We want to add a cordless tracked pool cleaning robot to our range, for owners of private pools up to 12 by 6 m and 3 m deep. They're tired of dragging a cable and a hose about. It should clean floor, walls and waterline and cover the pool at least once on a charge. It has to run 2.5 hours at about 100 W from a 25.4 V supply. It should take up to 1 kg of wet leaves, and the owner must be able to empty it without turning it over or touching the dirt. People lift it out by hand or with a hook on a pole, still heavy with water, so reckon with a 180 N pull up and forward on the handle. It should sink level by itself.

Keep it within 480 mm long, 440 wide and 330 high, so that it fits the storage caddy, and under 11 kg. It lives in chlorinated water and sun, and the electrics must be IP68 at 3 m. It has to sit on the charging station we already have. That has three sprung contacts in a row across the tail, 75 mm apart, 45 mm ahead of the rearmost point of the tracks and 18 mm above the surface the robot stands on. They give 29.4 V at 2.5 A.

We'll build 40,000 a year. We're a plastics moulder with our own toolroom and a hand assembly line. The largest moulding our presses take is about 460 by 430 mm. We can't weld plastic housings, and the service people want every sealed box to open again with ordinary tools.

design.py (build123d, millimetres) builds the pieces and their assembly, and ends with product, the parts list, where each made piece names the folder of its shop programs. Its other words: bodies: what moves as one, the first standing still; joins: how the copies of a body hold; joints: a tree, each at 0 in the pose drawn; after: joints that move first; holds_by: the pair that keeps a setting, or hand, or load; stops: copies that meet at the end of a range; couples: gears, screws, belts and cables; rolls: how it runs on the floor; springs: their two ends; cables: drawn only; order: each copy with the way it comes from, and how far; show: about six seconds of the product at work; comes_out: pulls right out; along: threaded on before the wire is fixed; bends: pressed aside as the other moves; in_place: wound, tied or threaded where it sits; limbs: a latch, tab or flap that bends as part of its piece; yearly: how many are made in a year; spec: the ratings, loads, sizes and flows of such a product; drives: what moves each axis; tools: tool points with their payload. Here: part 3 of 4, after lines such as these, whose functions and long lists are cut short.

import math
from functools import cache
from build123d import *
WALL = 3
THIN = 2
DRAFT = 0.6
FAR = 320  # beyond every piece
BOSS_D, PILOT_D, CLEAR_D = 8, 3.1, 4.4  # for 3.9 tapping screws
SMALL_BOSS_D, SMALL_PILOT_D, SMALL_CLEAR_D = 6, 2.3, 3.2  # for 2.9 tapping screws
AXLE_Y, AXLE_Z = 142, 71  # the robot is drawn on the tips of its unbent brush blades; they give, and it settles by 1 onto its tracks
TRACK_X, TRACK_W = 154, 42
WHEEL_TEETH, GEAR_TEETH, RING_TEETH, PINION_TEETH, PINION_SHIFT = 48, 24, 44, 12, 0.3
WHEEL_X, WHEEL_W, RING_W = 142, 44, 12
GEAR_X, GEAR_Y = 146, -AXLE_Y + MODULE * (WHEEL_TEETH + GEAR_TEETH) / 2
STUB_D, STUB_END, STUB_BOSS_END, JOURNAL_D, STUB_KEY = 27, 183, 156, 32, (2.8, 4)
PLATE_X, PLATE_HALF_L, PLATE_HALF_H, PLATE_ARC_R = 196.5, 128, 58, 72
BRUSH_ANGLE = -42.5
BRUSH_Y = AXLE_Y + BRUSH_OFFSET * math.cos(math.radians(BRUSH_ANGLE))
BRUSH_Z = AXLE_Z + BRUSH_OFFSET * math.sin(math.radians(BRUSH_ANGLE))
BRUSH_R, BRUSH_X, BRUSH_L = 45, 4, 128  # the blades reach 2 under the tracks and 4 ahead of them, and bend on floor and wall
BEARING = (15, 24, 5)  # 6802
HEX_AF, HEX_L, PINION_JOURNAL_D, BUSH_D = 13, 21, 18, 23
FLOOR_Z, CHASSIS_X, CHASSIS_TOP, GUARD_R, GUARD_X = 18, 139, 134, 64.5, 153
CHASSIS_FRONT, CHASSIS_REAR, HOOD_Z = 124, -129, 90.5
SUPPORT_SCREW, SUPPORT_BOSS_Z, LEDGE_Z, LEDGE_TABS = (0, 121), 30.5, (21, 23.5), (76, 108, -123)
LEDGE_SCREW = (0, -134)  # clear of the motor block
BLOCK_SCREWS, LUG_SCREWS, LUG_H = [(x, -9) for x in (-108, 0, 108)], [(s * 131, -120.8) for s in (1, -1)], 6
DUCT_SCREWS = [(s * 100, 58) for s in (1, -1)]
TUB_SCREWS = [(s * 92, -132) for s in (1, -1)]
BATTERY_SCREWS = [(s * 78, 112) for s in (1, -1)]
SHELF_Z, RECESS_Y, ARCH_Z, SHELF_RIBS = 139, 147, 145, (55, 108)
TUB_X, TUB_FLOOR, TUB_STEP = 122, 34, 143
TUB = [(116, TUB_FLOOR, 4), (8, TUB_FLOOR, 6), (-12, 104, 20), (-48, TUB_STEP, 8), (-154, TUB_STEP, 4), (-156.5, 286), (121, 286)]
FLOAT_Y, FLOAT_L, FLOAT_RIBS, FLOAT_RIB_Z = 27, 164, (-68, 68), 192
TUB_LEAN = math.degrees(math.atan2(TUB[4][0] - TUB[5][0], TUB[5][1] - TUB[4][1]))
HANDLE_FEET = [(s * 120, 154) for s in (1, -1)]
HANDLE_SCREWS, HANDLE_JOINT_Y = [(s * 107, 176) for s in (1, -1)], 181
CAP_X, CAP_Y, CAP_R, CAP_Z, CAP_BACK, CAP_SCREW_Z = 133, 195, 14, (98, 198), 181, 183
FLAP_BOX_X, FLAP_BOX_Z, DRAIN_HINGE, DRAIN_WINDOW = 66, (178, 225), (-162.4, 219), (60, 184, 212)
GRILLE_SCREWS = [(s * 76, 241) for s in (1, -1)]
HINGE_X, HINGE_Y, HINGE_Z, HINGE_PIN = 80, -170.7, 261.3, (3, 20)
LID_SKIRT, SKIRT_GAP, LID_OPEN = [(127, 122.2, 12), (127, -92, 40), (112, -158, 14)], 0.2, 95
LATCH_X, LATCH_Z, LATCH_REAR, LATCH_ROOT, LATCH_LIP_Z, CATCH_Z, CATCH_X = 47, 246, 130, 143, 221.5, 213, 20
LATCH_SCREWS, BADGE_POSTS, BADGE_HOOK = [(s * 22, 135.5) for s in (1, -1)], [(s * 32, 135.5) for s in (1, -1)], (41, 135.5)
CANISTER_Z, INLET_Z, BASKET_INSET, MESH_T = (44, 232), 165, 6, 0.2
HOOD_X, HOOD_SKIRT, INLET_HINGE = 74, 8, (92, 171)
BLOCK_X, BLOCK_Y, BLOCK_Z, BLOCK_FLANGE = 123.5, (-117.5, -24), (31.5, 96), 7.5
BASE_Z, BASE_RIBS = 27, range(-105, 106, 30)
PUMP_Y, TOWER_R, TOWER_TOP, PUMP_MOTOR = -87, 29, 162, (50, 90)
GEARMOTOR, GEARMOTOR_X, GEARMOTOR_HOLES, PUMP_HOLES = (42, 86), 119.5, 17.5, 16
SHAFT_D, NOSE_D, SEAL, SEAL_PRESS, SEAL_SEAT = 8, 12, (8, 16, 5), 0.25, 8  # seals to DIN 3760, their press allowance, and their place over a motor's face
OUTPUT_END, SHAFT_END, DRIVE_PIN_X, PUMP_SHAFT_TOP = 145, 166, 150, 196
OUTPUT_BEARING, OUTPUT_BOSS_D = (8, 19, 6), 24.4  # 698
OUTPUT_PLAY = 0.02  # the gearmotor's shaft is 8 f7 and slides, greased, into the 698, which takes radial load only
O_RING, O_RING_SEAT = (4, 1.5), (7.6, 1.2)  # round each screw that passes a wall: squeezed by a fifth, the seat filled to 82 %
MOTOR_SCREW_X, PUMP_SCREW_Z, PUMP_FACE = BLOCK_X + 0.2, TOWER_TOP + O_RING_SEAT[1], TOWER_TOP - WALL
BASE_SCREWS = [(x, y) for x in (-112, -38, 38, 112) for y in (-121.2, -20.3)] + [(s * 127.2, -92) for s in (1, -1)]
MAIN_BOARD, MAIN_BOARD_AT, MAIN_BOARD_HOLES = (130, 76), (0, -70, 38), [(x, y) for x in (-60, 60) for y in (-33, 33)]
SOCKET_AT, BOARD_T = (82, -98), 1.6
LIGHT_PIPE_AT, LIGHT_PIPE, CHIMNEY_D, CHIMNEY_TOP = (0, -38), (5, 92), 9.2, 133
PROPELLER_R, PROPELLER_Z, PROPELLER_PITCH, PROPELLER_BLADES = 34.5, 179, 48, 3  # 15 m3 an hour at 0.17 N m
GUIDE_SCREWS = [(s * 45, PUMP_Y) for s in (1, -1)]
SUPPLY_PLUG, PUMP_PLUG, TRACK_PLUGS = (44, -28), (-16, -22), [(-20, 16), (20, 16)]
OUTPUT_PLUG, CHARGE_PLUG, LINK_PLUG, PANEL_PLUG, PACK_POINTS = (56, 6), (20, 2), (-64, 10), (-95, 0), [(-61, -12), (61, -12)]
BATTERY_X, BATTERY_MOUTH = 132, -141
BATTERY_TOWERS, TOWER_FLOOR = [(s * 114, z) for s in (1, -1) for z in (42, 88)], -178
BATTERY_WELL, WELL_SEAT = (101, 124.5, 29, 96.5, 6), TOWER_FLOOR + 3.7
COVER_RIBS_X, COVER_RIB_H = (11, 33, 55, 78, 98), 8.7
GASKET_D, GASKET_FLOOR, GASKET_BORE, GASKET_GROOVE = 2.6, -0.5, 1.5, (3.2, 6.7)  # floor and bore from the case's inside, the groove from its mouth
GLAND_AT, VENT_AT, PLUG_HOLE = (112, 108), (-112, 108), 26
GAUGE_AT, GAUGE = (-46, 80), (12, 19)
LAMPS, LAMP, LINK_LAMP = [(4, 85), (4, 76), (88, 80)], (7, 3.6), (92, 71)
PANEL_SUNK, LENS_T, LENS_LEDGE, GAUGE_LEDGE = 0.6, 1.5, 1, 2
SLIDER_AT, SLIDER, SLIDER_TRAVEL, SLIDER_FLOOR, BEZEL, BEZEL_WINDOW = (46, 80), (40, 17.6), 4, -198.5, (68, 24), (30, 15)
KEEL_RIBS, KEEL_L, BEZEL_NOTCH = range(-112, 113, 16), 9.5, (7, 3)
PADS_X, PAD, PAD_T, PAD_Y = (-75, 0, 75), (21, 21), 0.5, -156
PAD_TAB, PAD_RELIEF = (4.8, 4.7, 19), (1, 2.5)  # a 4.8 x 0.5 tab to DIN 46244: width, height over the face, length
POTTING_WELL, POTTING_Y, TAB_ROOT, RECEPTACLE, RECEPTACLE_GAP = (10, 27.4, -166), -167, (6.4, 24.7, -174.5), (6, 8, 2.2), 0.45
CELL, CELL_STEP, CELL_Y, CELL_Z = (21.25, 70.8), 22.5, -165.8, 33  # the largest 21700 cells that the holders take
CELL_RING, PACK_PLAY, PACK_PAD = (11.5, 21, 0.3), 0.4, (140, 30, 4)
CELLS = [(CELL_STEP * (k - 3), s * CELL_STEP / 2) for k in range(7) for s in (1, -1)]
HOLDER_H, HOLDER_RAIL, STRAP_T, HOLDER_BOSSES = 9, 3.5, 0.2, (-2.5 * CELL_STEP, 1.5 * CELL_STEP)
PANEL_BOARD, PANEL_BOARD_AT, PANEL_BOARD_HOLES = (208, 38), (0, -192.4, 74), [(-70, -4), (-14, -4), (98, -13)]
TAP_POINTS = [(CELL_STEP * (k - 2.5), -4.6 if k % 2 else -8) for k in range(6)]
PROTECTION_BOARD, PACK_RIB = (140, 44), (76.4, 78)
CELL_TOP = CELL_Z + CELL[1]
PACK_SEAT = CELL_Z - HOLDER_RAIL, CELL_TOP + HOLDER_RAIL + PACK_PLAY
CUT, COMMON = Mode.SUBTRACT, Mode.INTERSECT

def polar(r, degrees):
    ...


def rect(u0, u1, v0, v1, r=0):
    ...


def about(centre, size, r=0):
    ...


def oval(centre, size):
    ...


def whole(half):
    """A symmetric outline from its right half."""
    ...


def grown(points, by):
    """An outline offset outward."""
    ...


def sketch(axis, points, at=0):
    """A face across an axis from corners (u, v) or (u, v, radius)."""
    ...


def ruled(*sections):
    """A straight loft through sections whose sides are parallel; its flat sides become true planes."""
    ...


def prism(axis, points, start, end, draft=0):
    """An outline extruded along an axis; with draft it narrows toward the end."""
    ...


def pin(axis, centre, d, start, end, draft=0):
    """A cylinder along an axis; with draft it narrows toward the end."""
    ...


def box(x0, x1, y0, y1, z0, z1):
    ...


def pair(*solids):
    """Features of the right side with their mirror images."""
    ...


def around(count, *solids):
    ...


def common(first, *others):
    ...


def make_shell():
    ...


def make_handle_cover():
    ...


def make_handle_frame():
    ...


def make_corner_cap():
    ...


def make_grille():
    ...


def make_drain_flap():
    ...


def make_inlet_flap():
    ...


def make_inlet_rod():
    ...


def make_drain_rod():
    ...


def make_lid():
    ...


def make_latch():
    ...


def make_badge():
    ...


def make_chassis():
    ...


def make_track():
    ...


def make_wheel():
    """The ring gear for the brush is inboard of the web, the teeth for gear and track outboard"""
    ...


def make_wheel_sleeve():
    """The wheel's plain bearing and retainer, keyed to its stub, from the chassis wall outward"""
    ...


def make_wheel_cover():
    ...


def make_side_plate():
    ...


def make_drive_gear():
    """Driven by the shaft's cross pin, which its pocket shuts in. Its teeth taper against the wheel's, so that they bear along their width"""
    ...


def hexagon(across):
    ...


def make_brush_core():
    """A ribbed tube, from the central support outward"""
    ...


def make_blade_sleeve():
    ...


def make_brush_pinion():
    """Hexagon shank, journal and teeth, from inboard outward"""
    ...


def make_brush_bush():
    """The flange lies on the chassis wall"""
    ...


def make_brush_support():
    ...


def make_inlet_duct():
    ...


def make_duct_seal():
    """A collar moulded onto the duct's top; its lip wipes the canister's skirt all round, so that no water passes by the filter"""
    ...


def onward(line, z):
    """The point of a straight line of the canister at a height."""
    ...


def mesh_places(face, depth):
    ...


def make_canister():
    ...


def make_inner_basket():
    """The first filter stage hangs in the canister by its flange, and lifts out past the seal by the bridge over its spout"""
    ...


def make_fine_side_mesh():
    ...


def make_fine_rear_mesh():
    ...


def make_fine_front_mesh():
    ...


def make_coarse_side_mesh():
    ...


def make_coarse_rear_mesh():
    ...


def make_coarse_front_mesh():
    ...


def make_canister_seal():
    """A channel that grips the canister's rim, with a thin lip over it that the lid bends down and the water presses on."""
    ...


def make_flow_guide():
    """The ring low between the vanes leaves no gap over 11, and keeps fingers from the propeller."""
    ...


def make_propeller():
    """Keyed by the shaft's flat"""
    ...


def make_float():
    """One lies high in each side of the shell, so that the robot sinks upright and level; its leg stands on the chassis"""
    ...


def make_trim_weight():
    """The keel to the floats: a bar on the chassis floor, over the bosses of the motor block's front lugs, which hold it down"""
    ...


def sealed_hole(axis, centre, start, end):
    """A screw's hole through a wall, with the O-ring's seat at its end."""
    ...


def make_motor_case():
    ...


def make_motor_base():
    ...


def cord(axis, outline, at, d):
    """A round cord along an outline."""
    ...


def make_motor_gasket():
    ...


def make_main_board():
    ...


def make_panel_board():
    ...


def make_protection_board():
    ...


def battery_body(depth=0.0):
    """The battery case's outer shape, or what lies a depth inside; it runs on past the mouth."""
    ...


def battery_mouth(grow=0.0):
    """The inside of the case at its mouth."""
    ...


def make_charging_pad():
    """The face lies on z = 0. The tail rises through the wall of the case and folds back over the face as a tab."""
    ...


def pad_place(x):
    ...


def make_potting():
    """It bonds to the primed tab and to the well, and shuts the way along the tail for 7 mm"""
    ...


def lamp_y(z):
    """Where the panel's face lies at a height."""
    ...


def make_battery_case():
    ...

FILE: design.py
def make_battery_cover():
    """Its lip keeps the case's long walls on the gasket, its flooded wells take the screws, and its ledge closes the floor behind the chassis."""
    outer, (inside, outside, tip), (low, high), (start, end) = BATTERY_MOUTH + WALL, LEDGE_TABS, LEDGE_Z, GASKET_GROOVE
    ledge = whole([(BATTERY_X - 2, BATTERY_MOUTH + 1), (BATTERY_X - 2.2, CHASSIS_REAR - 0.3), (outside, CHASSIS_REAR - 0.3), (outside - 0.2, tip),
                   (inside + 0.2, tip), (inside, CHASSIS_REAR - 0.3)])
    with BuildPart() as cover:
        extrude(sketch("y", battery_mouth(6.2), BATTERY_MOUTH), WALL, dir=(0, 1, 0))
        lip = prism("y", battery_mouth(6.2), BATTERY_MOUTH, BATTERY_MOUTH - 4, 1) - prism("y", battery_mouth(4.3), BATTERY_MOUTH, BATTERY_MOUTH - 4, -1)
        # The lip is notched for the case's keel ribs, and on top for the stub of its gate
        notches = [about((x, 16), (2.6, 5)) for x in KEEL_RIBS] + [about((0, 126), (8, 5))]
        add(lip - [prism("y", notch, BATTERY_MOUTH, BATTERY_MOUTH - 4, -1) for notch in notches])
        # The spigot: a shoulder that centres it in the case, the gasket's groove, and a bead that keeps the cord on
        steps = (GASKET_FLOOR + 0.25, start), (GASKET_FLOOR, start + 0.8), (GASKET_FLOOR, end), (GASKET_FLOOR + 0.18, end + 0.5), (GASKET_FLOOR - 0.4, end + 1.5)
        spigot = prism("y", battery_mouth(GASKET_BORE - 0.15), BATTERY_MOUTH, BATTERY_MOUTH - start, 1).fuse(
            ruled(*(sketch("y", battery_mouth(out), BATTERY_MOUTH - depth) for out, depth in steps)))
        add(spigot - prism("y", battery_mouth(-2.4), BATTERY_MOUTH, BATTERY_MOUTH - 9, -1))
        add(common(prism("z", ledge, 10, 30),
                   prism("x", [(BATTERY_MOUTH + 1, low - 0.06), (-120, low + 0.16), (-120, high - 0.16), (BATTERY_MOUTH + 1, high + 0.06)], -FAR, FAR)))
        add(pair(*(prism("y", about((x, 73), (2, 100)), outer, outer + COVER_RIB_H, 1) for x in COVER_RIBS_X))
            + [prism("y", about((0, z), (2 * COVER_RIBS_X[-1], 2)), outer, outer + 4, 1) for z in (48, 92)])
        add(pair(*(prism("y", rect(PACK_RIB[0], PACK_RIB[1] + 0.4, *ends), BATTERY_MOUTH, BATTERY_MOUTH - 5.2, 1)
                   for ends in ((23, PACK_SEAT[0]), (PACK_SEAT[1], 119.5)))))
        add(pair(prism("y", rect(*BATTERY_WELL), BATTERY_MOUTH, TOWER_FLOOR, DRAFT))
            + [pin("y", at, BOSS_D + 0.2, outer, CHASSIS_REAR, DRAFT) for at in BATTERY_SCREWS])
        add(pair(prism("y", grown(rect(*BATTERY_WELL), -2.4), outer, TOWER_FLOOR + 2.5, DRAFT)), mode=CUT)
        # Each screw goes into a blind hole, and an O-ring seals the joint between well and tower
        add([pin("y", at, 9.6, TOWER_FLOOR + 2, WELL_SEAT, 2) for at in BATTERY_TOWERS])
        add([hole for at in BATTERY_TOWERS for hole in sealed_hole("y", at, WELL_SEAT, TOWER_FLOOR)], mode=CUT)
        add([pin("y", at, PILOT_D, CHASSIS_REAR, CHASSIS_REAR - 10.8) for at in BATTERY_SCREWS]
            + [pin("y", at, 12.3, BATTERY_MOUTH, outer) for at in (GLAND_AT, VENT_AT)], mode=CUT)
        add(prism("z", [(-2.2, LEDGE_SCREW[1] - 2.2, 2.1), (2.2, LEDGE_SCREW[1] - 2.2, 2.1), (2.4, -120), (-2.4, -120)], 10, 30), mode=CUT)
    return cover.part


def make_battery_gasket():
    """Squeezed by 23 % between the floor of the cover's groove and the bore of the case"""
    with BuildPart() as gasket:
        add(cord("y", battery_mouth((GASKET_FLOOR + GASKET_BORE) / 2), BATTERY_MOUTH - sum(GASKET_GROOVE) / 2, GASKET_D))
    return gasket.part


def make_cell_holder():
    """The cells' ends lie on z = 0, on two rails"""
    reach = 3 * CELL_STEP + 12
    with BuildPart() as holder:
        add([pin("z", at, 24, 0, HOLDER_H, 1) for at in CELLS])
        add([pin("z", (x, 0), 8.6, 0, HOLDER_H - 1, 1) for x in HOLDER_BOSSES])
        add([pin("z", at, CELL[0] + 0.1, 0, HOLDER_H, -0.8) for at in CELLS], mode=CUT)
        add([prism("z", rect(-reach, reach, s * 19.2, s * 23.2), 0, -HOLDER_RAIL, DRAFT) for s in (1, -1)]
            + [pin("z", (x, 0), SMALL_BOSS_D + 0.4, 0, -HOLDER_RAIL, DRAFT) for x in HOLDER_BOSSES])
        add([pin("z", (x, 0), SMALL_PILOT_D, 0, end, -DRAFT) for x in HOLDER_BOSSES for end in (-HOLDER_RAIL, HOLDER_H)], mode=CUT)
    return holder.part


BRIDGE_STRAP, END_STRAP, STRAP_HOLE = (34, 33), (16, 33), 7


def strap(size):
    with BuildPart() as link:
        with BuildSketch():
            RectangleRounded(*size, 2)
            Circle(STRAP_HOLE / 2, mode=CUT)
        extrude(amount=STRAP_T)
    return link.part


def make_bridge_strap():
    return strap(BRIDGE_STRAP)


def make_end_strap():
    return strap(END_STRAP)


def slider_face(depth=0.0):
    """The slider runs just under the bezel."""
    return SLIDER_PLACE.inverse() * battery_body(1.85 + depth)


def make_slider():
    """Its back lies on z = 0, with the magnet's seat."""
    with BuildPart() as slider:
        add(common(prism("z", about((0, 0), SLIDER, 2), 0, 9, 1), slider_face()))
        add(common(prism("z", oval((0, 0), (4, 13.5)), 3, 13, 3), prism("x", rect(-7, 7, -3, 11.5, 5), -5, 5)))
        add(common(prism("z", rect(THIN - SLIDER[0] / 2, SLIDER[0] / 2 - THIN, THIN - SLIDER[1] / 2, 3, 1), 0, 9, 1), slider_face(THIN))
            - pin("z", (0, 0), 8.4, 0, 9, -1), mode=CUT)
        add(pin("z", (0, 0), 5.95, 0, 2), mode=CUT)
    return slider.part


def make_slider_bezel():
    with BuildPart() as bezel:
        add(battery_body(0.4) - battery_body(1.7))
        add(prism("y", grown(oval(SLIDER_AT, BEZEL), -0.1), -215, -195), mode=COMMON)
        add(prism("y", oval(SLIDER_AT, BEZEL_WINDOW), -215, -195), mode=CUT)
    return bezel.part


def make_gauge_lens():
    with BuildPart() as lens:
        add(battery_body(PANEL_SUNK - 0.1) - battery_body(PANEL_SUNK + LENS_T))
        add(prism("y", about(GAUGE_AT, GAUGE, 2), -215, -195), mode=COMMON)
    return lens.part


def make_lamp_lens():
    with BuildPart() as lens:
        extrude(sketch("z", oval((0, 0), LAMP)), LENS_T, dir=(0, 0, 1))
    return lens.part


def make_link_lens():
    with BuildPart() as lens:
        Cylinder(LAMP[1] / 2, LENS_T, align=(Align.CENTER, Align.CENTER, Align.MIN))
    return lens.part


SLIDER_SPRING = {"wire": 0.3, "outer": 3.1, "active_coils": 10, "free_length": 14.5, "fitted_length": 10}
FLAP_SPRING = {"wire": 0.4, "radius": 1.5, "legs": 13, "angle": 8 * 360 + 82, "pitch": 0.5, "preload": -40, "turn": -87}


def make_slider_spring():
    with BuildPart() as spring:
        with BuildSketch():
            Circle(SLIDER_SPRING["outer"] / 2)
            Circle(SLIDER_SPRING["outer"] / 2 - SLIDER_SPRING["wire"], mode=CUT)
        extrude(amount=SLIDER_SPRING["fitted_length"])
    return spring.part

def flap_spring_legs():
    """Each leg's root on the coil and its tip."""
    r, length, angle = FLAP_SPRING["radius"], FLAP_SPRING["legs"], FLAP_SPRING["angle"]
    end = Vector(*polar(r, angle), FLAP_SPRING["pitch"] * angle / 360)
    return (Vector(r, 0, 0), Vector(r, -length, 0)), (end, end + Vector(*polar(length, angle + 90), 0))


def make_flap_spring():
    wire, r, legs = FLAP_SPRING["wire"], FLAP_SPRING["radius"], flap_spring_legs()
    with BuildPart() as spring:
        revolve(sketch("y", rect(r - wire / 2 - 0.02, r + wire / 2 + 0.02, -wire / 2 - 0.02, legs[1][0].Z + wire / 2 + 0.02)))
        add([Solid.make_cylinder(wire / 2, (tip - root).length, Plane(root, z_dir=tip - root)) for root, tip in legs])
    return spring.part


# Bought parts


def turned(profile):
    with BuildPart() as part:
        revolve(sketch("y", profile))
    return part.part


def pan_screw(d, length, head_d, head_h, point):
    with BuildPart() as screw:
        revolve(sketch("y", [(0, -length), (0.4 if point > 1 else d / 2 - point, -length), (d / 2, point - length), (d / 2, 0), (head_d / 2, 0),
                             (head_d / 2, head_h, head_h * 0.42), (0, head_h)]))
        add(around(2, *(prism(axis, [(0, head_h * 0.3), (head_d * 0.3, head_h + 0.1), (0, head_h + 0.1)], -d / 9, d / 9) for axis in "xy")), mode=CUT)
    return screw.part


def make_screw(length):
    return pan_screw(3.9, length, 7.4, 3.2, 3.1)


def make_small_screw():
    return pan_screw(2.9, 9.5, 5.5, 2.4, 2.3)


def make_machine_screw():
    return pan_screw(4, 10, 8, 3.1, 0.5)


def make_flanged_screw():
    """ISO 7380-2 M4 x 10."""
    with BuildPart() as screw:
        revolve(sketch("y", [(0, -10), (1.5, -10), (2, -9.5), (2, 0), (4.7, 0), (4.7, 0.8), (3.7, 0.8), (2.6, 2.2, 2), (0, 2.2)]))
        add(prism("z", hexagon(2.5), 0.9, 2.2), mode=CUT)
    return screw.part


def make_o_ring():
    bore, d = O_RING
    with BuildPart() as ring:
        Torus((bore + d) / 2, d / 2)
    return ring.part


def make_ring(bore, outside, width):
    return turned(rect(bore / 2, outside / 2, 0, width))


def make_dowel(d, length):
    return turned([(0, 0), (d / 2 - 0.3, 0), (d / 2, 0.3), (d / 2, length - 0.3), (d / 2 - 0.3, length), (0, length)])


def make_lip_seal():
    """A short, stiff lip for pressure, which faces the water, and a second lip behind it."""
    bore, outside, width = SEAL[0], SEAL[1] + SEAL_PRESS, SEAL[2]
    return turned([(outside / 2, 0), (outside / 2, width), (outside / 2 - 1.2, width), (outside / 2 - 1.2, 1.2), (bore / 2 + 1.2, 1.2),
                   (bore / 2 + 1.2, width - 1.2), (bore / 2 - 0.25, width - 1.8), (bore / 2 + 0.4, 1.2), (bore / 2 - 0.1, 0.3), (bore / 2 + 0.4, 0)])


def motor(size, holes, *steps):
    """A motor's fixed part: its face lies on z = 0, with a pilot and two tapped holes."""
    (d, length), shaft = size, SHAFT_D / 2 + 0.03
    with BuildPart() as case:
        revolve(sketch("y", [(0, -20), (shaft, -20), (shaft, 6), (NOSE_D / 2, 6), (NOSE_D / 2, 0), (d / 2, 0), *steps, (0, -length)]))
        add([pin("z", (s * holes, 0), 4, 0, -9) for s in (1, -1)], mode=CUT)
    return case.part


def make_gearmotor():
    d, length = GEARMOTOR
    return motor(GEARMOTOR, GEARMOTOR_HOLES, (d / 2, -34), (d / 2 - 2, -34), (d / 2 - 2, 9 - length, 2), (14, 9 - length), (14, -length))


def make_pump_motor():
    d, length = PUMP_MOTOR
    return motor(PUMP_MOTOR, PUMP_HOLES, (d / 2, 4 - length, 3), (9, 4 - length), (9, -length))


def motor_shaft(d, end, *cuts):
    with BuildPart() as shaft:
        revolve(sketch("y", [(0, -20), (d / 2, -20), (d / 2, end - 0.6), (d / 2 - 0.6, end), (2, end), (2, end - 9), (0, end - 9)]))
        add(cuts, mode=CUT)
    return shaft.part


def make_gearmotor_shaft():
    return motor_shaft(SHAFT_D - OUTPUT_PLAY, SHAFT_END - GEARMOTOR_X, pin("x", (0, DRIVE_PIN_X - GEARMOTOR_X), 3.03, -9, 9))


def make_pump_shaft():
    end = PUMP_SHAFT_TOP - PUMP_FACE
    return motor_shaft(SHAFT_D, end, box(SHAFT_D / 2 - 1, 9, -9, 9, end - 13, end))


def make_gland():
    with BuildPart() as gland:
        revolve(sketch("y", [(2.6, -8), (6, -8), (6, 5.5), (8.4, 5.5), (8.3, 17), (6, 22), (2.6, 22)]))
        add(prism("z", hexagon(15), 0, 3.5) - pin("z", (0, 0), 5.2, 0, 4))
    return gland.part


def make_vent():
    with BuildPart() as vent:
        add([pin("z", (0, 0), 12, 0, -10), prism("z", hexagon(17), 0, 3), pin("z", (0, 0), 16, 3, 5.5)])
    return vent.part


def make_lock_nut():
    with BuildPart() as nut:
        extrude(sketch("z", hexagon(18)), 6, dir=(0, 0, 1))
        add(pin("z", (0, 0), 12, 0, 6), mode=CUT)
    return nut.part


def make_socket():
    return turned([(0, -10), (6, -10), (6, 0), (9, 0), (9, 3), (6, 3), (6, 9), (0, 9)])


def make_plug():
    """An elbow plug with its coupling nut; the cable leaves toward +y."""
    with BuildPart() as plug:
        revolve(sketch("y", [(6, 3.2), (8, 3.2), (8, 11), (6.5, 11), (6.5, 23, 3), (0, 23), (0, 9), (6, 9)]))
        add(pin("y", (0, 17), 11, 0, 20, 4))
    return plug.part


def make_cell():
    return turned([(0, 0), (CELL[0] / 2, 0, 0.6), (CELL[0] / 2, CELL[1] - CELL_RING[2], 0.6), (5.5, CELL[1] - CELL_RING[2]), (5, CELL[1]), (0, CELL[1])])


def make_light_pipe():
    """Its head lies on z = 0."""
    d, length = LIGHT_PIPE
    return turned([(0, -length), (d / 2 - 0.3, -length), (d / 2, 0.3 - length), (d / 2, 0), (d / 2 + 1, 0), (d / 2 + 1, 1.5, 1), (0, 1.5)])


def make_receptacle():
    """It lies about the middle of its tab, whose tip is at y = 0; the lead leaves at its side."""
    width, length, height = RECEPTACLE
    with BuildPart() as clip:
        add(prism("y", about((0, 0), (width, height), 0.8), -1, length - 1))
        add(box(-PAD_TAB[0] / 2, PAD_TAB[0] / 2, 0, length, -RECEPTACLE_GAP / 2, RECEPTACLE_GAP / 2), mode=CUT)
    return clip.part


def make_pack_pad():
    with BuildPart() as foam:
        Box(*PACK_PAD, align=(Align.CENTER, Align.CENTER, Align.MIN))
    return foam.part


def make_desiccant():
    with BuildPart() as sachet:
        Box(26, 40, 6, align=(Align.CENTER, Align.CENTER, Align.MIN))
        fillet(sachet.edges(), 2)
    return sachet.part


# Places. Of each pair the left copy comes first.
SIDES = (-1, 1)
UP, DOWN, AHEAD, BACK = (0, 0, 1), (0, 0, -1), (0, 1, 0), (0, -1, 0)


def across(side, x, y, z, turn=0):
    """A place on one side whose z points outward and whose x is turned from +y toward +z."""
    return Plane((side * x, y, z), x_dir=(0, *polar(1, turn)), z_dir=(side, 0, 0)).location


def facing(way, x, y, z):
    """A place whose z points the given way."""
    return Plane((x, y, z), x_dir=(1, 0, 0), z_dir=way).location


def on_wheels(x, rear_turn=180 / WHEEL_TEETH):
    """Left rear, left front, right rear, right front; the rear wheels are half a tooth on."""
    return [across(s, x, y, AXLE_Z, turn) for s in SIDES for y, turn in ((-AXLE_Y, rear_turn), (AXLE_Y, 0))]


def on_gears(x):
    return [across(s, x, GEAR_Y, AXLE_Z) for s in SIDES]


def on_brushes(x):
    """At rest a brush stands on two rows of blades."""
    return [across(s, x, BRUSH_Y, BRUSH_Z, BRUSH_ANGLE * (1 - RING_TEETH / PINION_TEETH)) for s in SIDES]


def on_motor_screws(rise):
    """The face screws of the left gearmotor, the right one and the pump motor."""
    return ([across(s, MOTOR_SCREW_X + rise, GEAR_Y + k * GEARMOTOR_HOLES, AXLE_Z) for s in SIDES for k in SIDES]
            + [Pos(k * PUMP_HOLES, PUMP_Y, PUMP_SCREW_Z + rise) for k in SIDES])


CELL_PLACES = [facing(DOWN, x, CELL_Y + y, CELL_TOP) if k // 2 % 2 else Pos(x, CELL_Y + y, CELL_Z) for k, (x, y) in enumerate(CELLS)]
RECEPTACLE_PLACES = [pad_place(x) * Pos(0, PAD[1] - PAD_TAB[2], PAD_TAB[1] - PAD_T / 2) for x in PADS_X]
FLAP_SPRING_AT = across(1, -2, *INLET_HINGE, FLAP_SPRING["turn"])
SLIDER_PLACE = facing(BACK, SLIDER_AT[0], SLIDER_FLOOR - 0.15, SLIDER_AT[1])
MAIN_BOARD_PLACE = Pos(*MAIN_BOARD_AT)
PANEL_BOARD_PLACE = facing(BACK, *PANEL_BOARD_AT)
PROTECTION_BOARD_PLACE = Pos(0, CELL_Y, CELL_TOP + HOLDER_RAIL)

if __name__ == "__main__":
    screw, long_screw, small_screw, machine_screw = make_screw(13), make_screw(16), make_small_screw(), make_machine_screw()
    o_ring, lip_seal, lock_nut = make_o_ring(), make_lip_seal(), make_lock_nut()

    def placed(piece, places):
        return [place * piece for place in places]

    assembly = Compound(children=[
        make_chassis(),  # Chassis-1
        *placed(make_track(), [across(s, TRACK_X, 0, AXLE_Z) for s in SIDES]),  # Track
        *placed(make_wheel(), on_wheels(WHEEL_X)),  # Wheel
        *placed(make_wheel_sleeve(), on_wheels(CHASSIS_X, 0)),  # Wheel sleeve
        *placed(screw, on_wheels(STUB_BOSS_END + 2.5)),  # Wheel screw
        *placed(make_wheel_cover(), on_wheels(WHEEL_X + WHEEL_W)),  # Wheel cover
        *placed(make_side_plate(), [across(s, PLATE_X, 0, AXLE_Z) for s in SIDES]),  # Side plate
        *placed(make_drive_gear(), on_gears(GEAR_X)),  # Drive gear
        *placed(make_dowel(3, 14), [facing(AHEAD, s * DRIVE_PIN_X, GEAR_Y - 7, AXLE_Z) for s in SIDES]),  # Drive pin
        *placed(machine_screw, on_gears(SHAFT_END + WALL)),  # Gear screw
        make_brush_support(),  # Brush support-1
        facing(DOWN, *SUPPORT_SCREW, FLOOR_Z - 2.5) * screw,  # Support screw-1
        *placed(make_ring(BEARING[0], 17.9, BEARING[2]), on_brushes(BRUSH_X - 1)),  # Bearing inner ring
        *placed(make_ring(17.95, *BEARING[1:]), on_brushes(BRUSH_X - 1)),  # Bearing outer ring
        *placed(make_brush_core(), on_brushes(BRUSH_X)),  # Brush core
        *placed(make_blade_sleeve(), on_brushes(BRUSH_X)),  # Blade sleeve
        *placed(make_brush_bush(), on_brushes(CHASSIS_X)),  # Brush bush
        *placed(make_brush_pinion(), on_brushes(BRUSH_X + BRUSH_L - HEX_L)),  # Brush pinion
        *placed(screw, on_brushes(BRUSH_X + BRUSH_L - HEX_L + 2.5)),  # Brush screw
        make_motor_case(),  # Motor case-1
        *placed(make_gearmotor(), on_gears(GEARMOTOR_X)),  # Track gearmotor
        *placed(make_gearmotor_shaft(), on_gears(GEARMOTOR_X)),  # Track gearmotor shaft
        Pos(0, PUMP_Y, PUMP_FACE) * make_pump_motor(),  # Pump motor-1
        Pos(0, PUMP_Y, PUMP_FACE) * make_pump_shaft(),  # Pump motor shaft-1
        *placed(o_ring, on_motor_screws(-O_RING_SEAT[1] / 2)),  # Motor O-ring
        *placed(make_flanged_screw(), on_motor_screws(0)),  # Motor screw
        *placed(lip_seal, [*on_gears(GEARMOTOR_X + SEAL_SEAT), *(Pos(0, PUMP_Y, PUMP_FACE + SEAL_SEAT + k * SEAL[2]) for k in range(2))]),  # Shaft seal
        *placed(make_ring(OUTPUT_BEARING[0], 11.5, OUTPUT_BEARING[2]), on_gears(OUTPUT_END - OUTPUT_BEARING[2])),  # Output bearing inner ring
        *placed(make_ring(11.55, *OUTPUT_BEARING[1:]), on_gears(OUTPUT_END - OUTPUT_BEARING[2])),  # Output bearing outer ring
        Pos(*SOCKET_AT, BLOCK_Z[1]) * make_socket(),  # Motor block socket-1
        Pos(*SOCKET_AT, BLOCK_Z[1] - WALL - 6) * lock_nut,  # Socket nut-1
        Pos(*SOCKET_AT, BLOCK_Z[1]) * make_plug(),  # Battery plug-1
        Pos(*LIGHT_PIPE_AT, CHIMNEY_TOP) * make_light_pipe(),  # Light pipe-1
        make_motor_base(),  # Motor base-1
        make_motor_gasket(),  # Motor gasket-1
        MAIN_BOARD_PLACE * make_main_board(),  # Main board-1
        *placed(small_screw, [MAIN_BOARD_PLACE * Pos(*at, BOARD_T) for at in MAIN_BOARD_HOLES]),  # Main board screw
        Pos(-90, -88, BASE_Z + WALL) * make_desiccant(),  # Desiccant-1
        *placed(screw, [facing(DOWN, *at, BASE_Z) for at in BASE_SCREWS]),  # Base screw
        *placed(screw, [Pos(*at, BLOCK_Z[0] + WALL) for at in BLOCK_SCREWS]),  # Block screw
        *placed(long_screw, [Pos(*at, BLOCK_Z[0] + LUG_H) for at in LUG_SCREWS]),  # Lug screw
        Pos(0, PUMP_Y, PROPELLER_Z) * make_propeller(),  # Propeller-1
        Pos(0, PUMP_Y, PUMP_SHAFT_TOP + WALL) * machine_screw,  # Propeller screw-1
        Pos(0, PUMP_Y, TUB_STEP) * make_flow_guide(),  # Flow guide-1
        *placed(screw, [Pos(*at, TUB_STEP + 2.5) for at in GUIDE_SCREWS]),  # Guide screw
        *placed(make_float(), [Pos(0, FLOAT_Y, 0) * Rot(0, 0, turn) for turn in (180, 0)]),  # Float
        Pos(*BLOCK_SCREWS[1], FLOOR_Z + WALL) * make_trim_weight(),  # Trim weight-1
        make_battery_case(),  # Battery case-1
        *placed(make_charging_pad(), [pad_place(x) for x in PADS_X]),  # Charging pad
        *placed(make_potting(), [Pos(x, 0, 0) for x in PADS_X]),  # Potting
        *placed(make_receptacle(), RECEPTACLE_PLACES),  # Receptacle
        make_gauge_lens(),  # Gauge lens-1
        *placed(make_lamp_lens(), [facing(BACK, x, lamp_y(z) + LENS_T, z) for x, z in LAMPS]),  # Lamp lens
        facing(BACK, LINK_LAMP[0], lamp_y(LINK_LAMP[1]) + LENS_T, LINK_LAMP[1]) * make_link_lens(),  # Link lens-1
        SLIDER_PLACE * make_slider(),  # Slider-1
        SLIDER_PLACE * make_dowel(6, 2),  # Slider magnet-1
        *placed(make_slider_spring(), [SLIDER_PLACE * across(s, SLIDER[0] / 2, 0, 1.4) for s in SIDES]),  # Slider spring
        make_slider_bezel(),  # Slider bezel-1
        PANEL_BOARD_PLACE * make_panel_board(),  # Panel board-1
        *placed(small_screw, [PANEL_BOARD_PLACE * facing(DOWN, *at, 0) for at in PANEL_BOARD_HOLES]),  # Panel board screw
        *placed(make_cell_holder(), [Pos(0, CELL_Y, CELL_Z), facing(DOWN, 0, CELL_Y, CELL_TOP)]),  # Cell holder
        *placed(make_cell(), CELL_PLACES),  # Cell
        *placed(make_ring(*CELL_RING), [place * Pos(0, 0, CELL[1] - CELL_RING[2]) for place in CELL_PLACES]),  # Insulating ring
        *placed(make_bridge_strap(), [Pos(CELL_STEP * (k - 2.5), CELL_Y, CELL_Z - STRAP_T if k % 2 else CELL_TOP) for k in range(6)]),  # Bridge strap
        *placed(make_end_strap(), [Pos(-3 * CELL_STEP, CELL_Y, CELL_Z - STRAP_T), Pos(3 * CELL_STEP, CELL_Y, CELL_TOP)]),  # End strap
        PROTECTION_BOARD_PLACE * make_protection_board(),  # Protection board-1
        *placed(small_screw, [PROTECTION_BOARD_PLACE * Pos(x, 0, BOARD_T) for x in HOLDER_BOSSES]),  # Protection board screw
        make_battery_cover(),  # Battery cover-1
        make_battery_gasket(),  # Battery gasket-1
        facing(BACK, 0, BATTERY_MOUTH, CELL_Z + CELL[1] / 2) * make_pack_pad(),  # Pack pad-1
        facing(AHEAD, GLAND_AT[0], BATTERY_MOUTH + WALL, GLAND_AT[1]) * make_gland(),  # Cable gland-1
        facing(BACK, GLAND_AT[0], BATTERY_MOUTH, GLAND_AT[1]) * lock_nut,  # Gland nut-1
        facing(AHEAD, VENT_AT[0], BATTERY_MOUTH + WALL, VENT_AT[1]) * make_vent(),  # Battery vent-1
        facing(BACK, VENT_AT[0], BATTERY_MOUTH, VENT_AT[1]) * lock_nut,  # Vent nut-1
        *placed(o_ring, [facing(AHEAD, x, TOWER_FLOOR + O_RING_SEAT[1] / 2, z) for x, z in BATTERY_TOWERS]),  # Cover O-ring
        *placed(long_screw, [facing(AHEAD, x, WELL_SEAT, z) for x, z in BATTERY_TOWERS]),  # Battery cover screw
        *placed(screw, [facing(AHEAD, x, CHASSIS_REAR + 3.4, z) for x, z in BATTERY_SCREWS]),  # Battery screw
        facing(DOWN, *LEDGE_SCREW, LEDGE_Z[0]) * screw,  # Ledge screw-1
        make_shell(),  # Shell-1
        *placed(screw, [Pos(*at, TUB_STEP) for at in TUB_SCREWS]),  # Shell screw
        *placed(long_screw, [Pos(*at, TUB_FLOOR + 2.5) for at in DUCT_SCREWS]),  # Duct screw
        make_inlet_duct(),  # Inlet duct-1
        make_duct_seal(),  # Duct seal-1
        make_handle_frame(),  # Handle frame-1
        make_handle_cover(),  # Handle cover-1
        *placed(screw, [facing(BACK, x, HANDLE_JOINT_Y - 2.5, z) for x, z in HANDLE_SCREWS]),  # Handle cover screw
        *placed(screw, [facing(DOWN, *at, SHELF_Z - WALL) for at in HANDLE_FEET]),  # Handle screw
        make_corner_cap(),  # Corner cap-1
        facing(AHEAD, CAP_X, CAP_BACK + 2.5, CAP_SCREW_Z) * screw,  # Cap screw-1
        make_grille(),  # Grille-1
        *placed(screw, [Pos(x, onward([TUB[4][:2], TUB[5]], z)[0], z) * Rot(TUB_LEAN - 90, 0, 0) for x, z in GRILLE_SCREWS]),  # Grille screw
        Pos(0, *DRAIN_HINGE) * Rot(90 + TUB_LEAN, 0, 0) * make_drain_flap(),  # Drain flap-1
        across(1, 0, *DRAIN_HINGE) * make_drain_rod(),  # Drain flap rod-1
        make_canister(),  # Canister-1
        *placed(make_fine_side_mesh(), mesh_places("side", 0)),  # Fine side mesh
        *placed(make_fine_rear_mesh(), mesh_places("rear", 0)),  # Fine rear mesh
        *placed(make_fine_front_mesh(), mesh_places("front", 0)),  # Fine front mesh
        make_inner_basket(),  # Inner basket-1
        *placed(make_coarse_side_mesh(), mesh_places("side", BASKET_INSET)),  # Coarse side mesh
        *placed(make_coarse_rear_mesh(), mesh_places("rear", BASKET_INSET)),  # Coarse rear mesh
        *placed(make_coarse_front_mesh(), mesh_places("front", BASKET_INSET)),  # Coarse front mesh
        make_canister_seal(),  # Canister seal-1
        Pos(0, *INLET_HINGE) * make_inlet_flap(),  # Inlet flap-1
        across(1, 0, *INLET_HINGE) * make_inlet_rod(),  # Inlet flap rod-1
        FLAP_SPRING_AT * make_flap_spring(),  # Flap spring-1
        make_lid(),  # Lid-1
        *placed(make_dowel(*HINGE_PIN), [across(s, HINGE_X - HINGE_PIN[1] / 2, HINGE_Y, HINGE_Z) for s in SIDES]),  # Hinge pin
        make_latch(),  # Latch-1
        *placed(small_screw, [Pos(*at, LATCH_Z + THIN) for at in LATCH_SCREWS]),  # Latch screw
        make_badge(),  # Badge-1
    ])


def made(name, material, finish, **more):
    return {name: {"folder": name.lower().replace(" ", "_"), "material": material, "finish": finish, **more}}


def bought(what, *names, **more):
    return {name: {"bought": what, **more} for name in names}


def tapped(x, z):
    return {"male": False, "d": 4, "pitch": 0.7, "from": [x, 0, z], "to": [x, 0, z - 9]}


def every(name, count, first=1):
    return [f"{name}-{k}" for k in range(first, first + count)]


def put(names, way, travel=40):
    return {"put": [names] if isinstance(names, str) else names, "from": way, "travel": travel}


def from_sides(name, each=1, travel=70):
    return [put(every(name, each, 1 + each * k), (s, 0, 0), travel) for k, s in enumerate(SIDES)]


def endless(name, at, axis=(-1, 0, 0)):
    return {"name": name, "type": "hinge", "on": "frame", "moves": name, "at": at, "axis": axis}


def at_place(place, *point):
    return list((place * Pos(*point)).position)


NAVY, BLACK, GLOSS, GREY, WHITE = "#1d2647 plastic", "#2a2a2c plastic", "#151517 plastic", "#c9c7c4 plastic", "#e6e4dc plastic"
STEEL = {"finish": "stainless steel", "material": "stainless steel 316"}
TRACK_MOTOR = "geared DC motor 42 mm, 24 V 15 W, 75:1, 58 rpm, 1.6 N m, with Hall encoder and suppression capacitors"
PUMP = "DC motor 50 mm, 24 V 60 W, 2800 rpm, 0.2 N m, with suppression capacitors"
CONNECTOR = "IP68 connector M12, 4 poles, 60 V 12 A, keyed"
HANDS = list(zip(("left", "right"), SIDES, (1, 2)))
M12 = {"d": 12, "pitch": 1.5}
FINE_MESH = ["Fine side mesh-1", "Fine side mesh-2", "Fine rear mesh-1", "Fine front mesh-1"]
COARSE_MESH = [name.replace("Fine", "Coarse") for name in FINE_MESH]
LOWER_RINGS, UPPER_RINGS = ([f"Insulating ring-{k + 1}" for k in range(len(CELLS)) if k // 2 % 2 == turned_over] for turned_over in (1, 0))


def cable(d, colour, *stations):
    return {"d": d, "finish": f"{colour} rubber", "through": [["frame", list(point), list(way)] for point, way in stations]}


def on_main_board(at, height):
    return at_place(MAIN_BOARD_PLACE, *at, BOARD_T + height)


def on_protection_board(at, height):
    return at_place(PROTECTION_BOARD_PLACE, *at, BOARD_T + height)


LEFT, RIGHT = (-1, 0, 0), (1, 0, 0)


def track_lead(s, plug):
    """From the gearmotor's tail in a loop through the rear of the block."""
    loop = ((21, -63.5, 81), BACK), ((30, -76, 80), (1, -0.5, 0)), ((52, -81, 80), RIGHT), ((64, -81, 69), DOWN), ((52, -80, 58), LEFT), ((28, -67, 61), (-0.6, 1, 0))
    stations = ((GEARMOTOR_X - GEARMOTOR[1], GEAR_Y + 1, AXLE_Z + 10), LEFT), *loop
    return cable(3.5, "grey", *(((s * x, y, z), (s * u, v, w)) for (x, y, z), (u, v, w) in stations), (on_main_board(plug, 7), DOWN))


def pump_lead(s, colour):
    """One of two wires that loop side by side through the left rear of the block."""
    x, y, _ = on_main_board((PUMP_PLUG[0] + 2 * s, PUMP_PLUG[1]), 0)
    side = y - 8 - 2 * s
    return cable(2, colour, ((x, y, PUMP_FACE - PUMP_MOTOR[1] + 4), DOWN), ((-30, side, 65), LEFT), ((-72, side - 4, 71), LEFT), ((-80, side - 4, 63), DOWN),
                 ((-72, side - 4, 55), RIGHT), ((-30, side, 57), RIGHT), (on_main_board((PUMP_PLUG[0] + 2 * s, PUMP_PLUG[1]), 9), DOWN))


def charge_lead(k, colour):
    """From a pad's receptacle under the pack, up its right side, and along its front edge to the plug that faces the mouth."""
    x, y, z = at_place(RECEPTACLE_PLACES[k], -RECEPTACLE[0] / 2, 2, 0)
    lane, rise, level = (-153, -155, y)[k], 88 - 2 * k, on_protection_board(CHARGE_PLUG, 6 - 1.8 * k)[2]
    pole = on_protection_board((CHARGE_PLUG[0] + 2.5 * (k - 1), CHARGE_PLUG[1] + 9), 3.5)
    under_pack = [((x + 20, lane, z + 0.5), RIGHT), ((rise - 8, lane, z + 0.5), RIGHT)] if lane != y else []
    return cable(1.6, colour, ((x, y, z), RIGHT), *under_pack, ((rise, lane, z + 9), UP), ((rise, -149, level - 8), UP), ((rise - 8, -149, level), LEFT),
                 ((pole[0] + 7, -149, level), LEFT), (pole, BACK))


# Rails. Pack: 7 x 2 cells, 25.4 V (21 to 29.4), 11.6 Ah, through the protection board's 10 A fuse and cut-off transistors; 4 A in work, 7 A at most.
#   3.3 V: a step-down converter on the main board (controller, gyroscope, encoders) and one on the panel board (radio, lamps, Hall switches).
#   12 V, 4 mA: a linear regulator on the main board, for the gate driver of the pump's transistor.
#   Charge: 29.4 V 2.5 A from the dock's contacts, through a keyed plug and a blocking diode; the third contact senses the dock.
# Track motors: one H-bridge each (0.8 A, limited at 1.6), with the encoder in the same six-core lead. Pump: a low-side transistor and two wires, 2.8 A.
# The slider is the stop: its Hall switches tell the panel board to open the pack's cut-off transistors. The pack's shunt shows a stall or a dry pump.
# The panel board lies ahead of the cut-off, behind a 0.5 A fuse of its own; the cell monitor switches its converter off when the pack is flat.
# The leads in the motor block are 130 long or more, so that they are plugged in with the base held 70 under the case.
CABLES = [
    cable(5, "black", (on_protection_board((OUTPUT_PLUG[0] + 12, OUTPUT_PLUG[1]), 4), RIGHT), ((97, -162, 111), RIGHT),
          ((GLAND_AT[0], -147, GLAND_AT[1]), AHEAD), ((GLAND_AT[0], -115, GLAND_AT[1]), AHEAD),
          ((113, -76, 110), AHEAD), ((97.5, -60, 112), LEFT), ((SOCKET_AT[0], -76, BLOCK_Z[1] + 17), BACK),
          ((SOCKET_AT[0], SOCKET_AT[1] + 20, BLOCK_Z[1] + 17), BACK)),
    cable(4, "black", ((*SOCKET_AT, BLOCK_Z[1] - 10), DOWN), ((96, -94, 71), RIGHT), ((110, -94, 57), DOWN), ((96, -100, 43), LEFT),
          ((76, -104, 55), (-1, 0, 1)), ((58, -102, 64), LEFT), (on_main_board(SUPPLY_PLUG, 9), DOWN)),
    *(track_lead(s, plug) for s, plug in zip(SIDES, TRACK_PLUGS)),
    *(pump_lead(s, colour) for s, colour in zip(SIDES, ("red", "black"))),
    *(cable(2.2, colour, ((s * 74.4, CELL_Y, z), UP), ((s * 74.4, CELL_Y, CELL_TOP + 5), UP),
            (on_protection_board((at[0] + s * 6.7, at[1] / 2), 8.5), (-s, -0.9, 0)), (on_protection_board(at, 0), DOWN))
      for s, at, colour, z in zip(SIDES, PACK_POINTS, ("black", "red"), (CELL_Z, CELL_TOP + STRAP_T))),
    *(cable(1.2, "white", ((x, CELL_Y + y, CELL_Z if k % 2 else CELL_TOP + STRAP_T), UP), (on_protection_board((x, y), -BOARD_T), UP))
      for k, (x, y) in enumerate(TAP_POINTS)),
    *(charge_lead(k, colour) for k, colour in enumerate(("black", "white", "red"))),
    cable(3.6, "grey", (on_protection_board((LINK_PLUG[0] - 5, LINK_PLUG[1]), 2.5), LEFT), ((PANEL_PLUG[0], -163, 94), DOWN),
          (at_place(PANEL_BOARD_PLACE, *PANEL_PLUG, -6), BACK)),
]

product = {
    "name": "Cordless tracked underwater pool cleaning robot",
    "yearly": 40000,
    "pieces": {
        **made("Chassis", "PP-GF30", "#38383a plastic"), **made("Shell", "ASA", NAVY), **made("Handle cover", "ASA", NAVY),
        **made("Handle frame", "ASA", "#d8cf45 plastic"),
        **made("Corner cap", "ASA", BLACK), **made("Grille", "ASA", GLOSS), **made("Drain flap", "PP", BLACK),
        **made("Drain flap rod", "stainless steel 316", "stainless steel"),
        **made("Lid", "PC", "dark grey clear"), **made("Latch", "acetal (POM)", "#4a4b4f plastic"), **made("Badge", "ASA", "#8f9194 plastic"),
        **made("Track", "TPU", "#2e2e2f rubber"), **made("Wheel", "PP", BLACK), **made("Wheel sleeve", "acetal (POM)", WHITE),
        **made("Wheel cover", "PP", BLACK),
        **made("Side plate", "PP", "#3a3a3c plastic"), **made("Drive gear", "acetal (POM)", WHITE),
        **made("Brush support", "acetal (POM)", BLACK), **made("Brush core", "PP", BLACK), **made("Blade sleeve", "TPE", "#c8c6c8 rubber"),
        **made("Brush bush", "PP-GF30", BLACK), **made("Brush pinion", "acetal (POM)", BLACK),
        **made("Motor case", "PC-ABS", BLACK), **made("Motor base", "PC-ABS", BLACK), **made("Motor gasket", "rubber EPDM", "black rubber"),
        **made("Main board", "FR4", "green"),
        **made("Propeller", "PP-GF30", BLACK), **made("Flow guide", "ABS", GLOSS), **made("Float", "foam", "black foam"), **made("Inlet duct", "PP", BLACK),
        **made("Duct seal", "TPE", "grey rubber"), **made("Trim weight", "stainless steel 316", "stainless steel"),
        **made("Battery case", "PC-ABS V0", GREY), **made("Battery cover", "PC-ABS V0", "#38383a plastic"),
        **made("Battery gasket", "rubber EPDM", "black rubber"),
        **made("Charging pad", "stainless steel 316", "stainless steel"), **made("Gauge lens", "PC", GLOSS), **made("Lamp lens", "PC", "#6d6d6f plastic"),
        **made("Link lens", "PC", "#6d6d6f plastic"),
        **made("Slider", "acetal (POM)", "#55565a plastic"), **made("Slider spring", "stainless steel 304", "stainless steel"),
        **made("Slider bezel", "PC-ABS V0", GREY),
        **made("Panel board", "FR4", "green"), **made("Protection board", "FR4", "green"), **made("Cell holder", "PC-ABS V0", BLACK),
        **made("Bridge strap", "nickel silver", "nickel"), **made("End strap", "nickel silver", "nickel"),

        **made("Canister", "PP", "#8b8c8e plastic"), **made("Inner basket", "PP", "#8b8c8e plastic"), **made("Canister seal", "rubber EPDM", "grey rubber"),
        **{name: entry for copy in FINE_MESH + COARSE_MESH for name, entry in made(copy[:-2], "fabric", "white fabric").items()},
        **made("Inlet flap", "PP", "#8b8c8e plastic"), **made("Inlet flap rod", "stainless steel 316", "stainless steel"),
        **made("Flap spring", "stainless spring steel 301", "stainless steel", flexible=True),
        **bought("TAPPING 3.9x13", "Wheel screw", "Support screw", "Brush screw", "Base screw", "Block screw", "Guide screw",
                 "Battery screw", "Ledge screw", "Shell screw", "Handle cover screw", "Handle screw", "Cap screw", "Grille screw", **STEEL),
        **bought("TAPPING 2.9x9.5", "Panel board screw", "Protection board screw", "Main board screw", "Latch screw", **STEEL),
        **bought("TAPPING 3.9x16", "Duct screw", "Lug screw", "Battery cover screw", **STEEL),
        # The M4 screws have a nylon locking patch, which their standard's name doesn't say
        **bought("ISO7045 M4x10", "Gear screw", "Propeller screw", **STEEL),
        **bought("flanged button head screw ISO 7380-2 M4 x 10", "Motor screw", **STEEL, grams=1.6,
                 threads=[{"male": True, "d": 4, "pitch": 0.7, "from": [0, 0, 0], "to": [0, 0, -10]}]),
        **bought("ORING 4x1.5", "Motor O-ring", "Cover O-ring", finish="black rubber", material="rubber EPDM"),
        **bought("ISO2338 3x14", "Drive pin", **STEEL), **bought("ISO2338 3x20", "Hinge pin", **STEEL),
        **bought("BEARING 6802", "Bearing inner ring", "Bearing outer ring", **STEEL),
        **bought("BEARING 698", "Output bearing inner ring", "Output bearing outer ring", **STEEL),
        **bought("ISO4035 M12x1.5", "Socket nut", "Gland nut", "Vent nut"), **bought("GLAND M12", "Cable gland"),
        **bought("MAGNET 6x2", "Slider magnet", finish="black epoxy paint"),
        **bought("pressure vent M12 x 1.5, ePTFE membrane, IP68, with O-ring", "Battery vent", finish=BLACK, material="PA6", grams=3,
                 threads=[{"male": True, **M12, "from": [0, 0, 0], "to": [0, 0, -10]}]),
        **bought(TRACK_MOTOR, "Track gearmotor", finish="zinc steel", material="steel", grams=480, threads=[tapped(s * GEARMOTOR_HOLES, 0) for s in SIDES]),
        **bought(TRACK_MOTOR, "Track gearmotor shaft", **STEEL, grams=25, threads=[tapped(0, SHAFT_END - GEARMOTOR_X)]),
        **bought(PUMP, "Pump motor", finish="zinc steel", material="steel", grams=680, threads=[tapped(s * PUMP_HOLES, 0) for s in SIDES]),
        **bought(PUMP, "Pump motor shaft", **STEEL, grams=22, threads=[tapped(0, PUMP_SHAFT_TOP - PUMP_FACE)]),
        **bought("twin-lip shaft seal 8 x 16 x 5, pressure type, 3 bar at 3000 rpm", "Shaft seal", finish="black rubber", material="rubber NBR", grams=2),
        **bought(CONNECTOR + ", panel socket", "Motor block socket", finish=BLACK, material="PA6-GF30", grams=10,
                 threads=[{"male": True, **M12, "from": [0, 0, 0], "to": [0, 0, -10]},
                          {"male": True, "d": 12, "pitch": 1, "from": [0, 0, 3], "to": [0, 0, 9]}]),
        **bought(CONNECTOR + ", elbow plug", "Battery plug", finish=BLACK, material="PA6-GF30", grams=14,
                 threads=[{"male": False, "d": 12, "pitch": 1, "from": [0, 0, 3.2], "to": [0, 0, 9]}]),
        **bought("light pipe 5 x 92 with head", "Light pipe", finish="clear", material="PC", grams=2),
        **bought("silica gel sachet 5 g", "Desiccant", finish="white paper", material="card", grams=6),
        **bought("lithium-ion cell 21700, 3.63 V 5.8 Ah", "Cell", finish="#4f8f6a plastic", material="steel", grams=72),
        **bought("insulating ring for 21700 cells, self-adhesive fish paper", "Insulating ring", finish="#5c7a66 paper", material="card", grams=0.1),
        **bought("self-adhesive foam strip 140 x 30 x 4", "Pack pad", finish="black foam", material="foam", grams=2),
        **bought("flag receptacle 4.8 x 0.5 DIN 46346, 10 A", "Receptacle", finish="nickel", material="phosphor bronze", grams=0.5),
        **bought("polyurethane potting compound, 1 ml", "Potting", finish=BLACK, material="resin", grams=1),
    },
    "bodies": {
        "frame": ["Chassis-1"],
        **{f"{hand} track": [f"Wheel-{2 * n - 1}", f"Wheel cover-{2 * n - 1}"] for hand, _, n in HANDS},
        **{f"{hand} front wheel": [f"Wheel-{2 * n}", f"Wheel cover-{2 * n}"] for hand, _, n in HANDS},
        **{f"{hand} gear": [f"{name}-{n}" for name in ("Track gearmotor shaft", "Output bearing inner ring", "Drive pin", "Drive gear", "Gear screw")]
           for hand, _, n in HANDS},
        **{f"{hand} brush": [f"{name}-{n}" for name in ("Brush core", "Blade sleeve", "Bearing outer ring", "Brush pinion", "Brush screw")]
           for hand, _, n in HANDS},
        "pump": ["Pump motor shaft-1", "Propeller-1", "Propeller screw-1"],
        "lid": ["Lid-1", "Latch-1", "Badge-1", *every("Latch screw", 2), *every("Hinge pin", 2)],
        "canister": ["Canister-1", "Canister seal-1", "Inlet flap rod-1", "Flap spring-1", *FINE_MESH], "basket": ["Inner basket-1", *COARSE_MESH],
        "inlet flap": ["Inlet flap-1"], "drain flap": ["Drain flap-1"], "slider": ["Slider-1", "Slider magnet-1"],
    },
    "joins": [
        *([f"Wheel cover-{k}", f"Wheel-{k}", "snap"] for k in range(1, 5)), *([name, "Chassis-1", "snap"] for name in every("Side plate", 2)),
        *([name, "Lid-1", "snap"] for name in every("Hinge pin", 2)),
        *([f"{a}-{n}", f"{b}-{n}", "press"] for n in (1, 2) for a, b in (("Bearing outer ring", "Brush core"), ("Blade sleeve", "Brush core"))),
        *([name, "Brush support-1", "press"] for name in every("Bearing inner ring", 2)), *([name, "Motor case-1", "press"] for name in every("Shaft seal", 4)),
        *([name, "Motor case-1", "press"] for name in every("Output bearing outer ring", 2)),
        ["Light pipe-1", "Motor case-1", "glue"], ["Desiccant-1", "Motor base-1", "glue"], ["Slider magnet-1", "Slider-1", "press"],
        ["Badge-1", "Lid-1", "snap"], *([name, "Shell-1", "clamp"] for name in every("Float", 2)),
        *([name, "Battery case-1", "glue"] for name in ["Gauge lens-1", "Link lens-1", "Slider bezel-1", *every("Lamp lens", 3)]),
        *([name, "Battery case-1", "overmould"] for name in every("Charging pad", 3)),
        *(join for n in (1, 2, 3) for join in ([f"Potting-{n}", "Battery case-1", "glue"], [f"Receptacle-{n}", f"Charging pad-{n}", "press"])),
        *([ring, cell, "glue"] for ring, cell in zip(every("Insulating ring", len(CELLS)), every("Cell", len(CELLS)))), ["Pack pad-1", "Battery cover-1", "glue"],
        *([f"Bridge strap-{k + 1}", name, "weld"] for k in range(6) for name in every("Cell", 4, 2 * k + 1)),
        *([f"End strap-{k + 1}", name, "weld"] for k in range(2) for name in every("Cell", 2, 12 * k + 1)),
        *([name, "Canister-1", "overmould"] for name in FINE_MESH), *([name, "Inner basket-1", "overmould"] for name in COARSE_MESH),
        ["Canister seal-1", "Canister-1", "press"], ["Duct seal-1", "Inlet duct-1", "overmould"], ["Inlet flap rod-1", "Canister-1", "press"],
        ["Drain flap rod-1", "Grille-1", "press"],
    ],
    "joints": [
        *(endless(f"{hand} {name}", (s * x, y, z)) for hand, s, _ in HANDS
          for name, x, y, z in (("track", 170, -AXLE_Y, AXLE_Z), ("front wheel", 170, AXLE_Y, AXLE_Z), ("gear", GEARMOTOR_X, GEAR_Y, AXLE_Z),
                                ("brush", 70, BRUSH_Y, BRUSH_Z))),
        endless("pump", (0, PUMP_Y, TOWER_TOP), UP),
        {"name": "lid", "type": "hinge", "on": "frame", "moves": "lid", "at": (0, HINGE_Y, HINGE_Z), "axis": (1, 0, 0), "range": [0, LID_OPEN],
         "after": {"latch": 6}, "holds_by": ["Latch-1", "Shell-1"]},
        # The canister lifts out by hand; in work the lid holds it on its rests
        {"name": "canister", "type": "slide", "on": "frame", "moves": "canister", "at": (0, 0, CANISTER_Z[1]), "axis": UP, "range": [0, 230],
         "after": {"latch": 6, "lid": LID_OPEN}, "comes_out": True, "holds_by": "hand"},
        {"name": "basket", "type": "slide", "on": "canister", "moves": "basket", "at": (0, 0, CANISTER_Z[1]), "axis": UP, "range": [0, 200],
         "after": {"latch": 6, "lid": LID_OPEN}, "comes_out": True, "holds_by": "hand"},
        {"name": "inlet flap", "type": "hinge", "on": "canister", "moves": "inlet flap", "at": (0, *INLET_HINGE), "axis": (-1, 0, 0), "range": [0, 70],
         "holds_by": "load"},
        {"name": "drain flap", "type": "hinge", "on": "frame", "moves": "drain flap", "at": (0, *DRAIN_HINGE), "axis": (-1, 0, 0), "range": [0, 55],
         "holds_by": "load"},
        {"name": "slider", "type": "slide", "on": "frame", "moves": "slider", "at": (SLIDER_AT[0], SLIDER_FLOOR, SLIDER_AT[1]), "axis": (1, 0, 0),
         "range": [-SLIDER_TRAVEL, SLIDER_TRAVEL]},
    ],
    "limbs": [{"name": "latch", "of": "Latch-1", "box": [[-60, LATCH_ROOT, 195], [60, 180, 255]], "at": (0, LATCH_ROOT, LATCH_Z + 1), "axis": (1, 0, 0),
               "range": [0, 6]}],
    "bends": [["Canister seal-1", "Lid-1"], ["Duct seal-1", "Canister-1"]],
    "stops": [{"joint": "slider", "at": s * SLIDER_TRAVEL, "between": ["Slider-1", "Battery case-1"]} for s in SIDES]
    + [{"joint": "lid", "at": LID_OPEN, "between": ["Lid-1", "Shell-1"]}],
    "couples": [couple for hand, _, n in HANDS for couple in (
        {"follows": f"{hand} gear", "drive": f"{hand} track", "ratio": -WHEEL_TEETH / GEAR_TEETH, "between": [f"Drive gear-{n}", f"Wheel-{2 * n - 1}"]},
        {"follows": f"{hand} front wheel", "drive": f"{hand} track", "between": [f"Wheel-{2 * n}", f"Wheel-{2 * n - 1}"], "belt": f"Track-{n}"},
        {"follows": f"{hand} brush", "drive": f"{hand} front wheel", "ratio": RING_TEETH / PINION_TEETH, "between": [f"Brush pinion-{n}", f"Wheel-{2 * n}"]})],
    "springs": [
        *({"copy": f"Slider spring-{n}", "from": ["slider", at_place(SLIDER_PLACE, s * SLIDER[0] / 2, 0, 1.4)],
           "to": ["frame", at_place(SLIDER_PLACE, s * (SLIDER[0] / 2 + SLIDER_SPRING["fitted_length"]), 0, 1.4)]} for _, s, n in HANDS),
        {"copy": "Flap spring-1", "from": ["inlet flap", at_place(FLAP_SPRING_AT, *flap_spring_legs()[0][1])],
         "to": ["canister", at_place(FLAP_SPRING_AT, *flap_spring_legs()[1][1])]},
    ],
    "drives": [
        *({"joint": f"{hand} track", "by": [f"Track gearmotor-{n}", f"Track gearmotor shaft-{n}"], "rated": 3, "peak": 6, "speed": 174}
          for hand, _, n in HANDS),
        {"joint": "pump", "by": ["Pump motor-1", "Pump motor shaft-1"], "rated": 0.2, "peak": 0.4, "speed": 16800},
    ],
    "rolls": {"along": AHEAD, "wheels": [[f"{hand} track", f"Wheel-{2 * n - 1}"] for hand, _, n in HANDS]},
    "tools": [{"on": "Canister-1", "at": (0, 52, CANISTER_Z[0] + THIN), "payload_kg": 1}],
    "cables": CABLES,
    # The charging pads, the meshes and the duct's seal are moulded in and come with their pieces; tracks and seals are stretched on
    "order": [
        {"group": "motor base", "steps": [{"put": ["Motor base-1"]}, put(["Motor gasket-1", "Main board-1", "Desiccant-1"], UP),
                                          put(every("Main board screw", 4), UP)]},
        {"group": "motor block", "steps": [
            # Each output's seal and bearing are pressed into the empty case, over an anvil behind its end wall
            {"put": ["Motor case-1"]}, *from_sides("Shaft seal"),
            *(put([f"Output bearing outer ring-{n}", f"Output bearing inner ring-{n}"], (s, 0, 0)) for _, s, n in HANDS),
            put("Motor block socket-1", UP), put("Socket nut-1", DOWN, 80),
            *({"put": [f"Track gearmotor-{n}", f"Track gearmotor shaft-{n}"], "path": [(-s * 48, 0, 0), (0, 0, -80)]} for _, s, n in HANDS),
            put(["Pump motor-1", "Pump motor shaft-1"], DOWN, 180),
            *from_sides("Motor O-ring", 2), put(every("Motor O-ring", 2, 5), UP), *from_sides("Motor screw", 2), put(every("Motor screw", 2, 5), UP),
            put(["Shaft seal-3", "Light pipe-1"], UP, 100), put("Shaft seal-4", UP), put("@motor base", DOWN),
            put(every("Base screw", len(BASE_SCREWS)), DOWN)]},
        {"group": "pack", "steps": [
            {"put": ["Cell holder-1"]}, put(LOWER_RINGS, UP), put(every("Cell", len(CELLS)), UP), put(UPPER_RINGS, UP), put("Cell holder-2", UP),
            put([*every("Bridge strap", 6)[::2], "End strap-2"], UP), put([*every("Bridge strap", 6)[1::2], "End strap-1"], DOWN),
            put("Protection board-1", UP), put(every("Protection board screw", 2), UP)]},
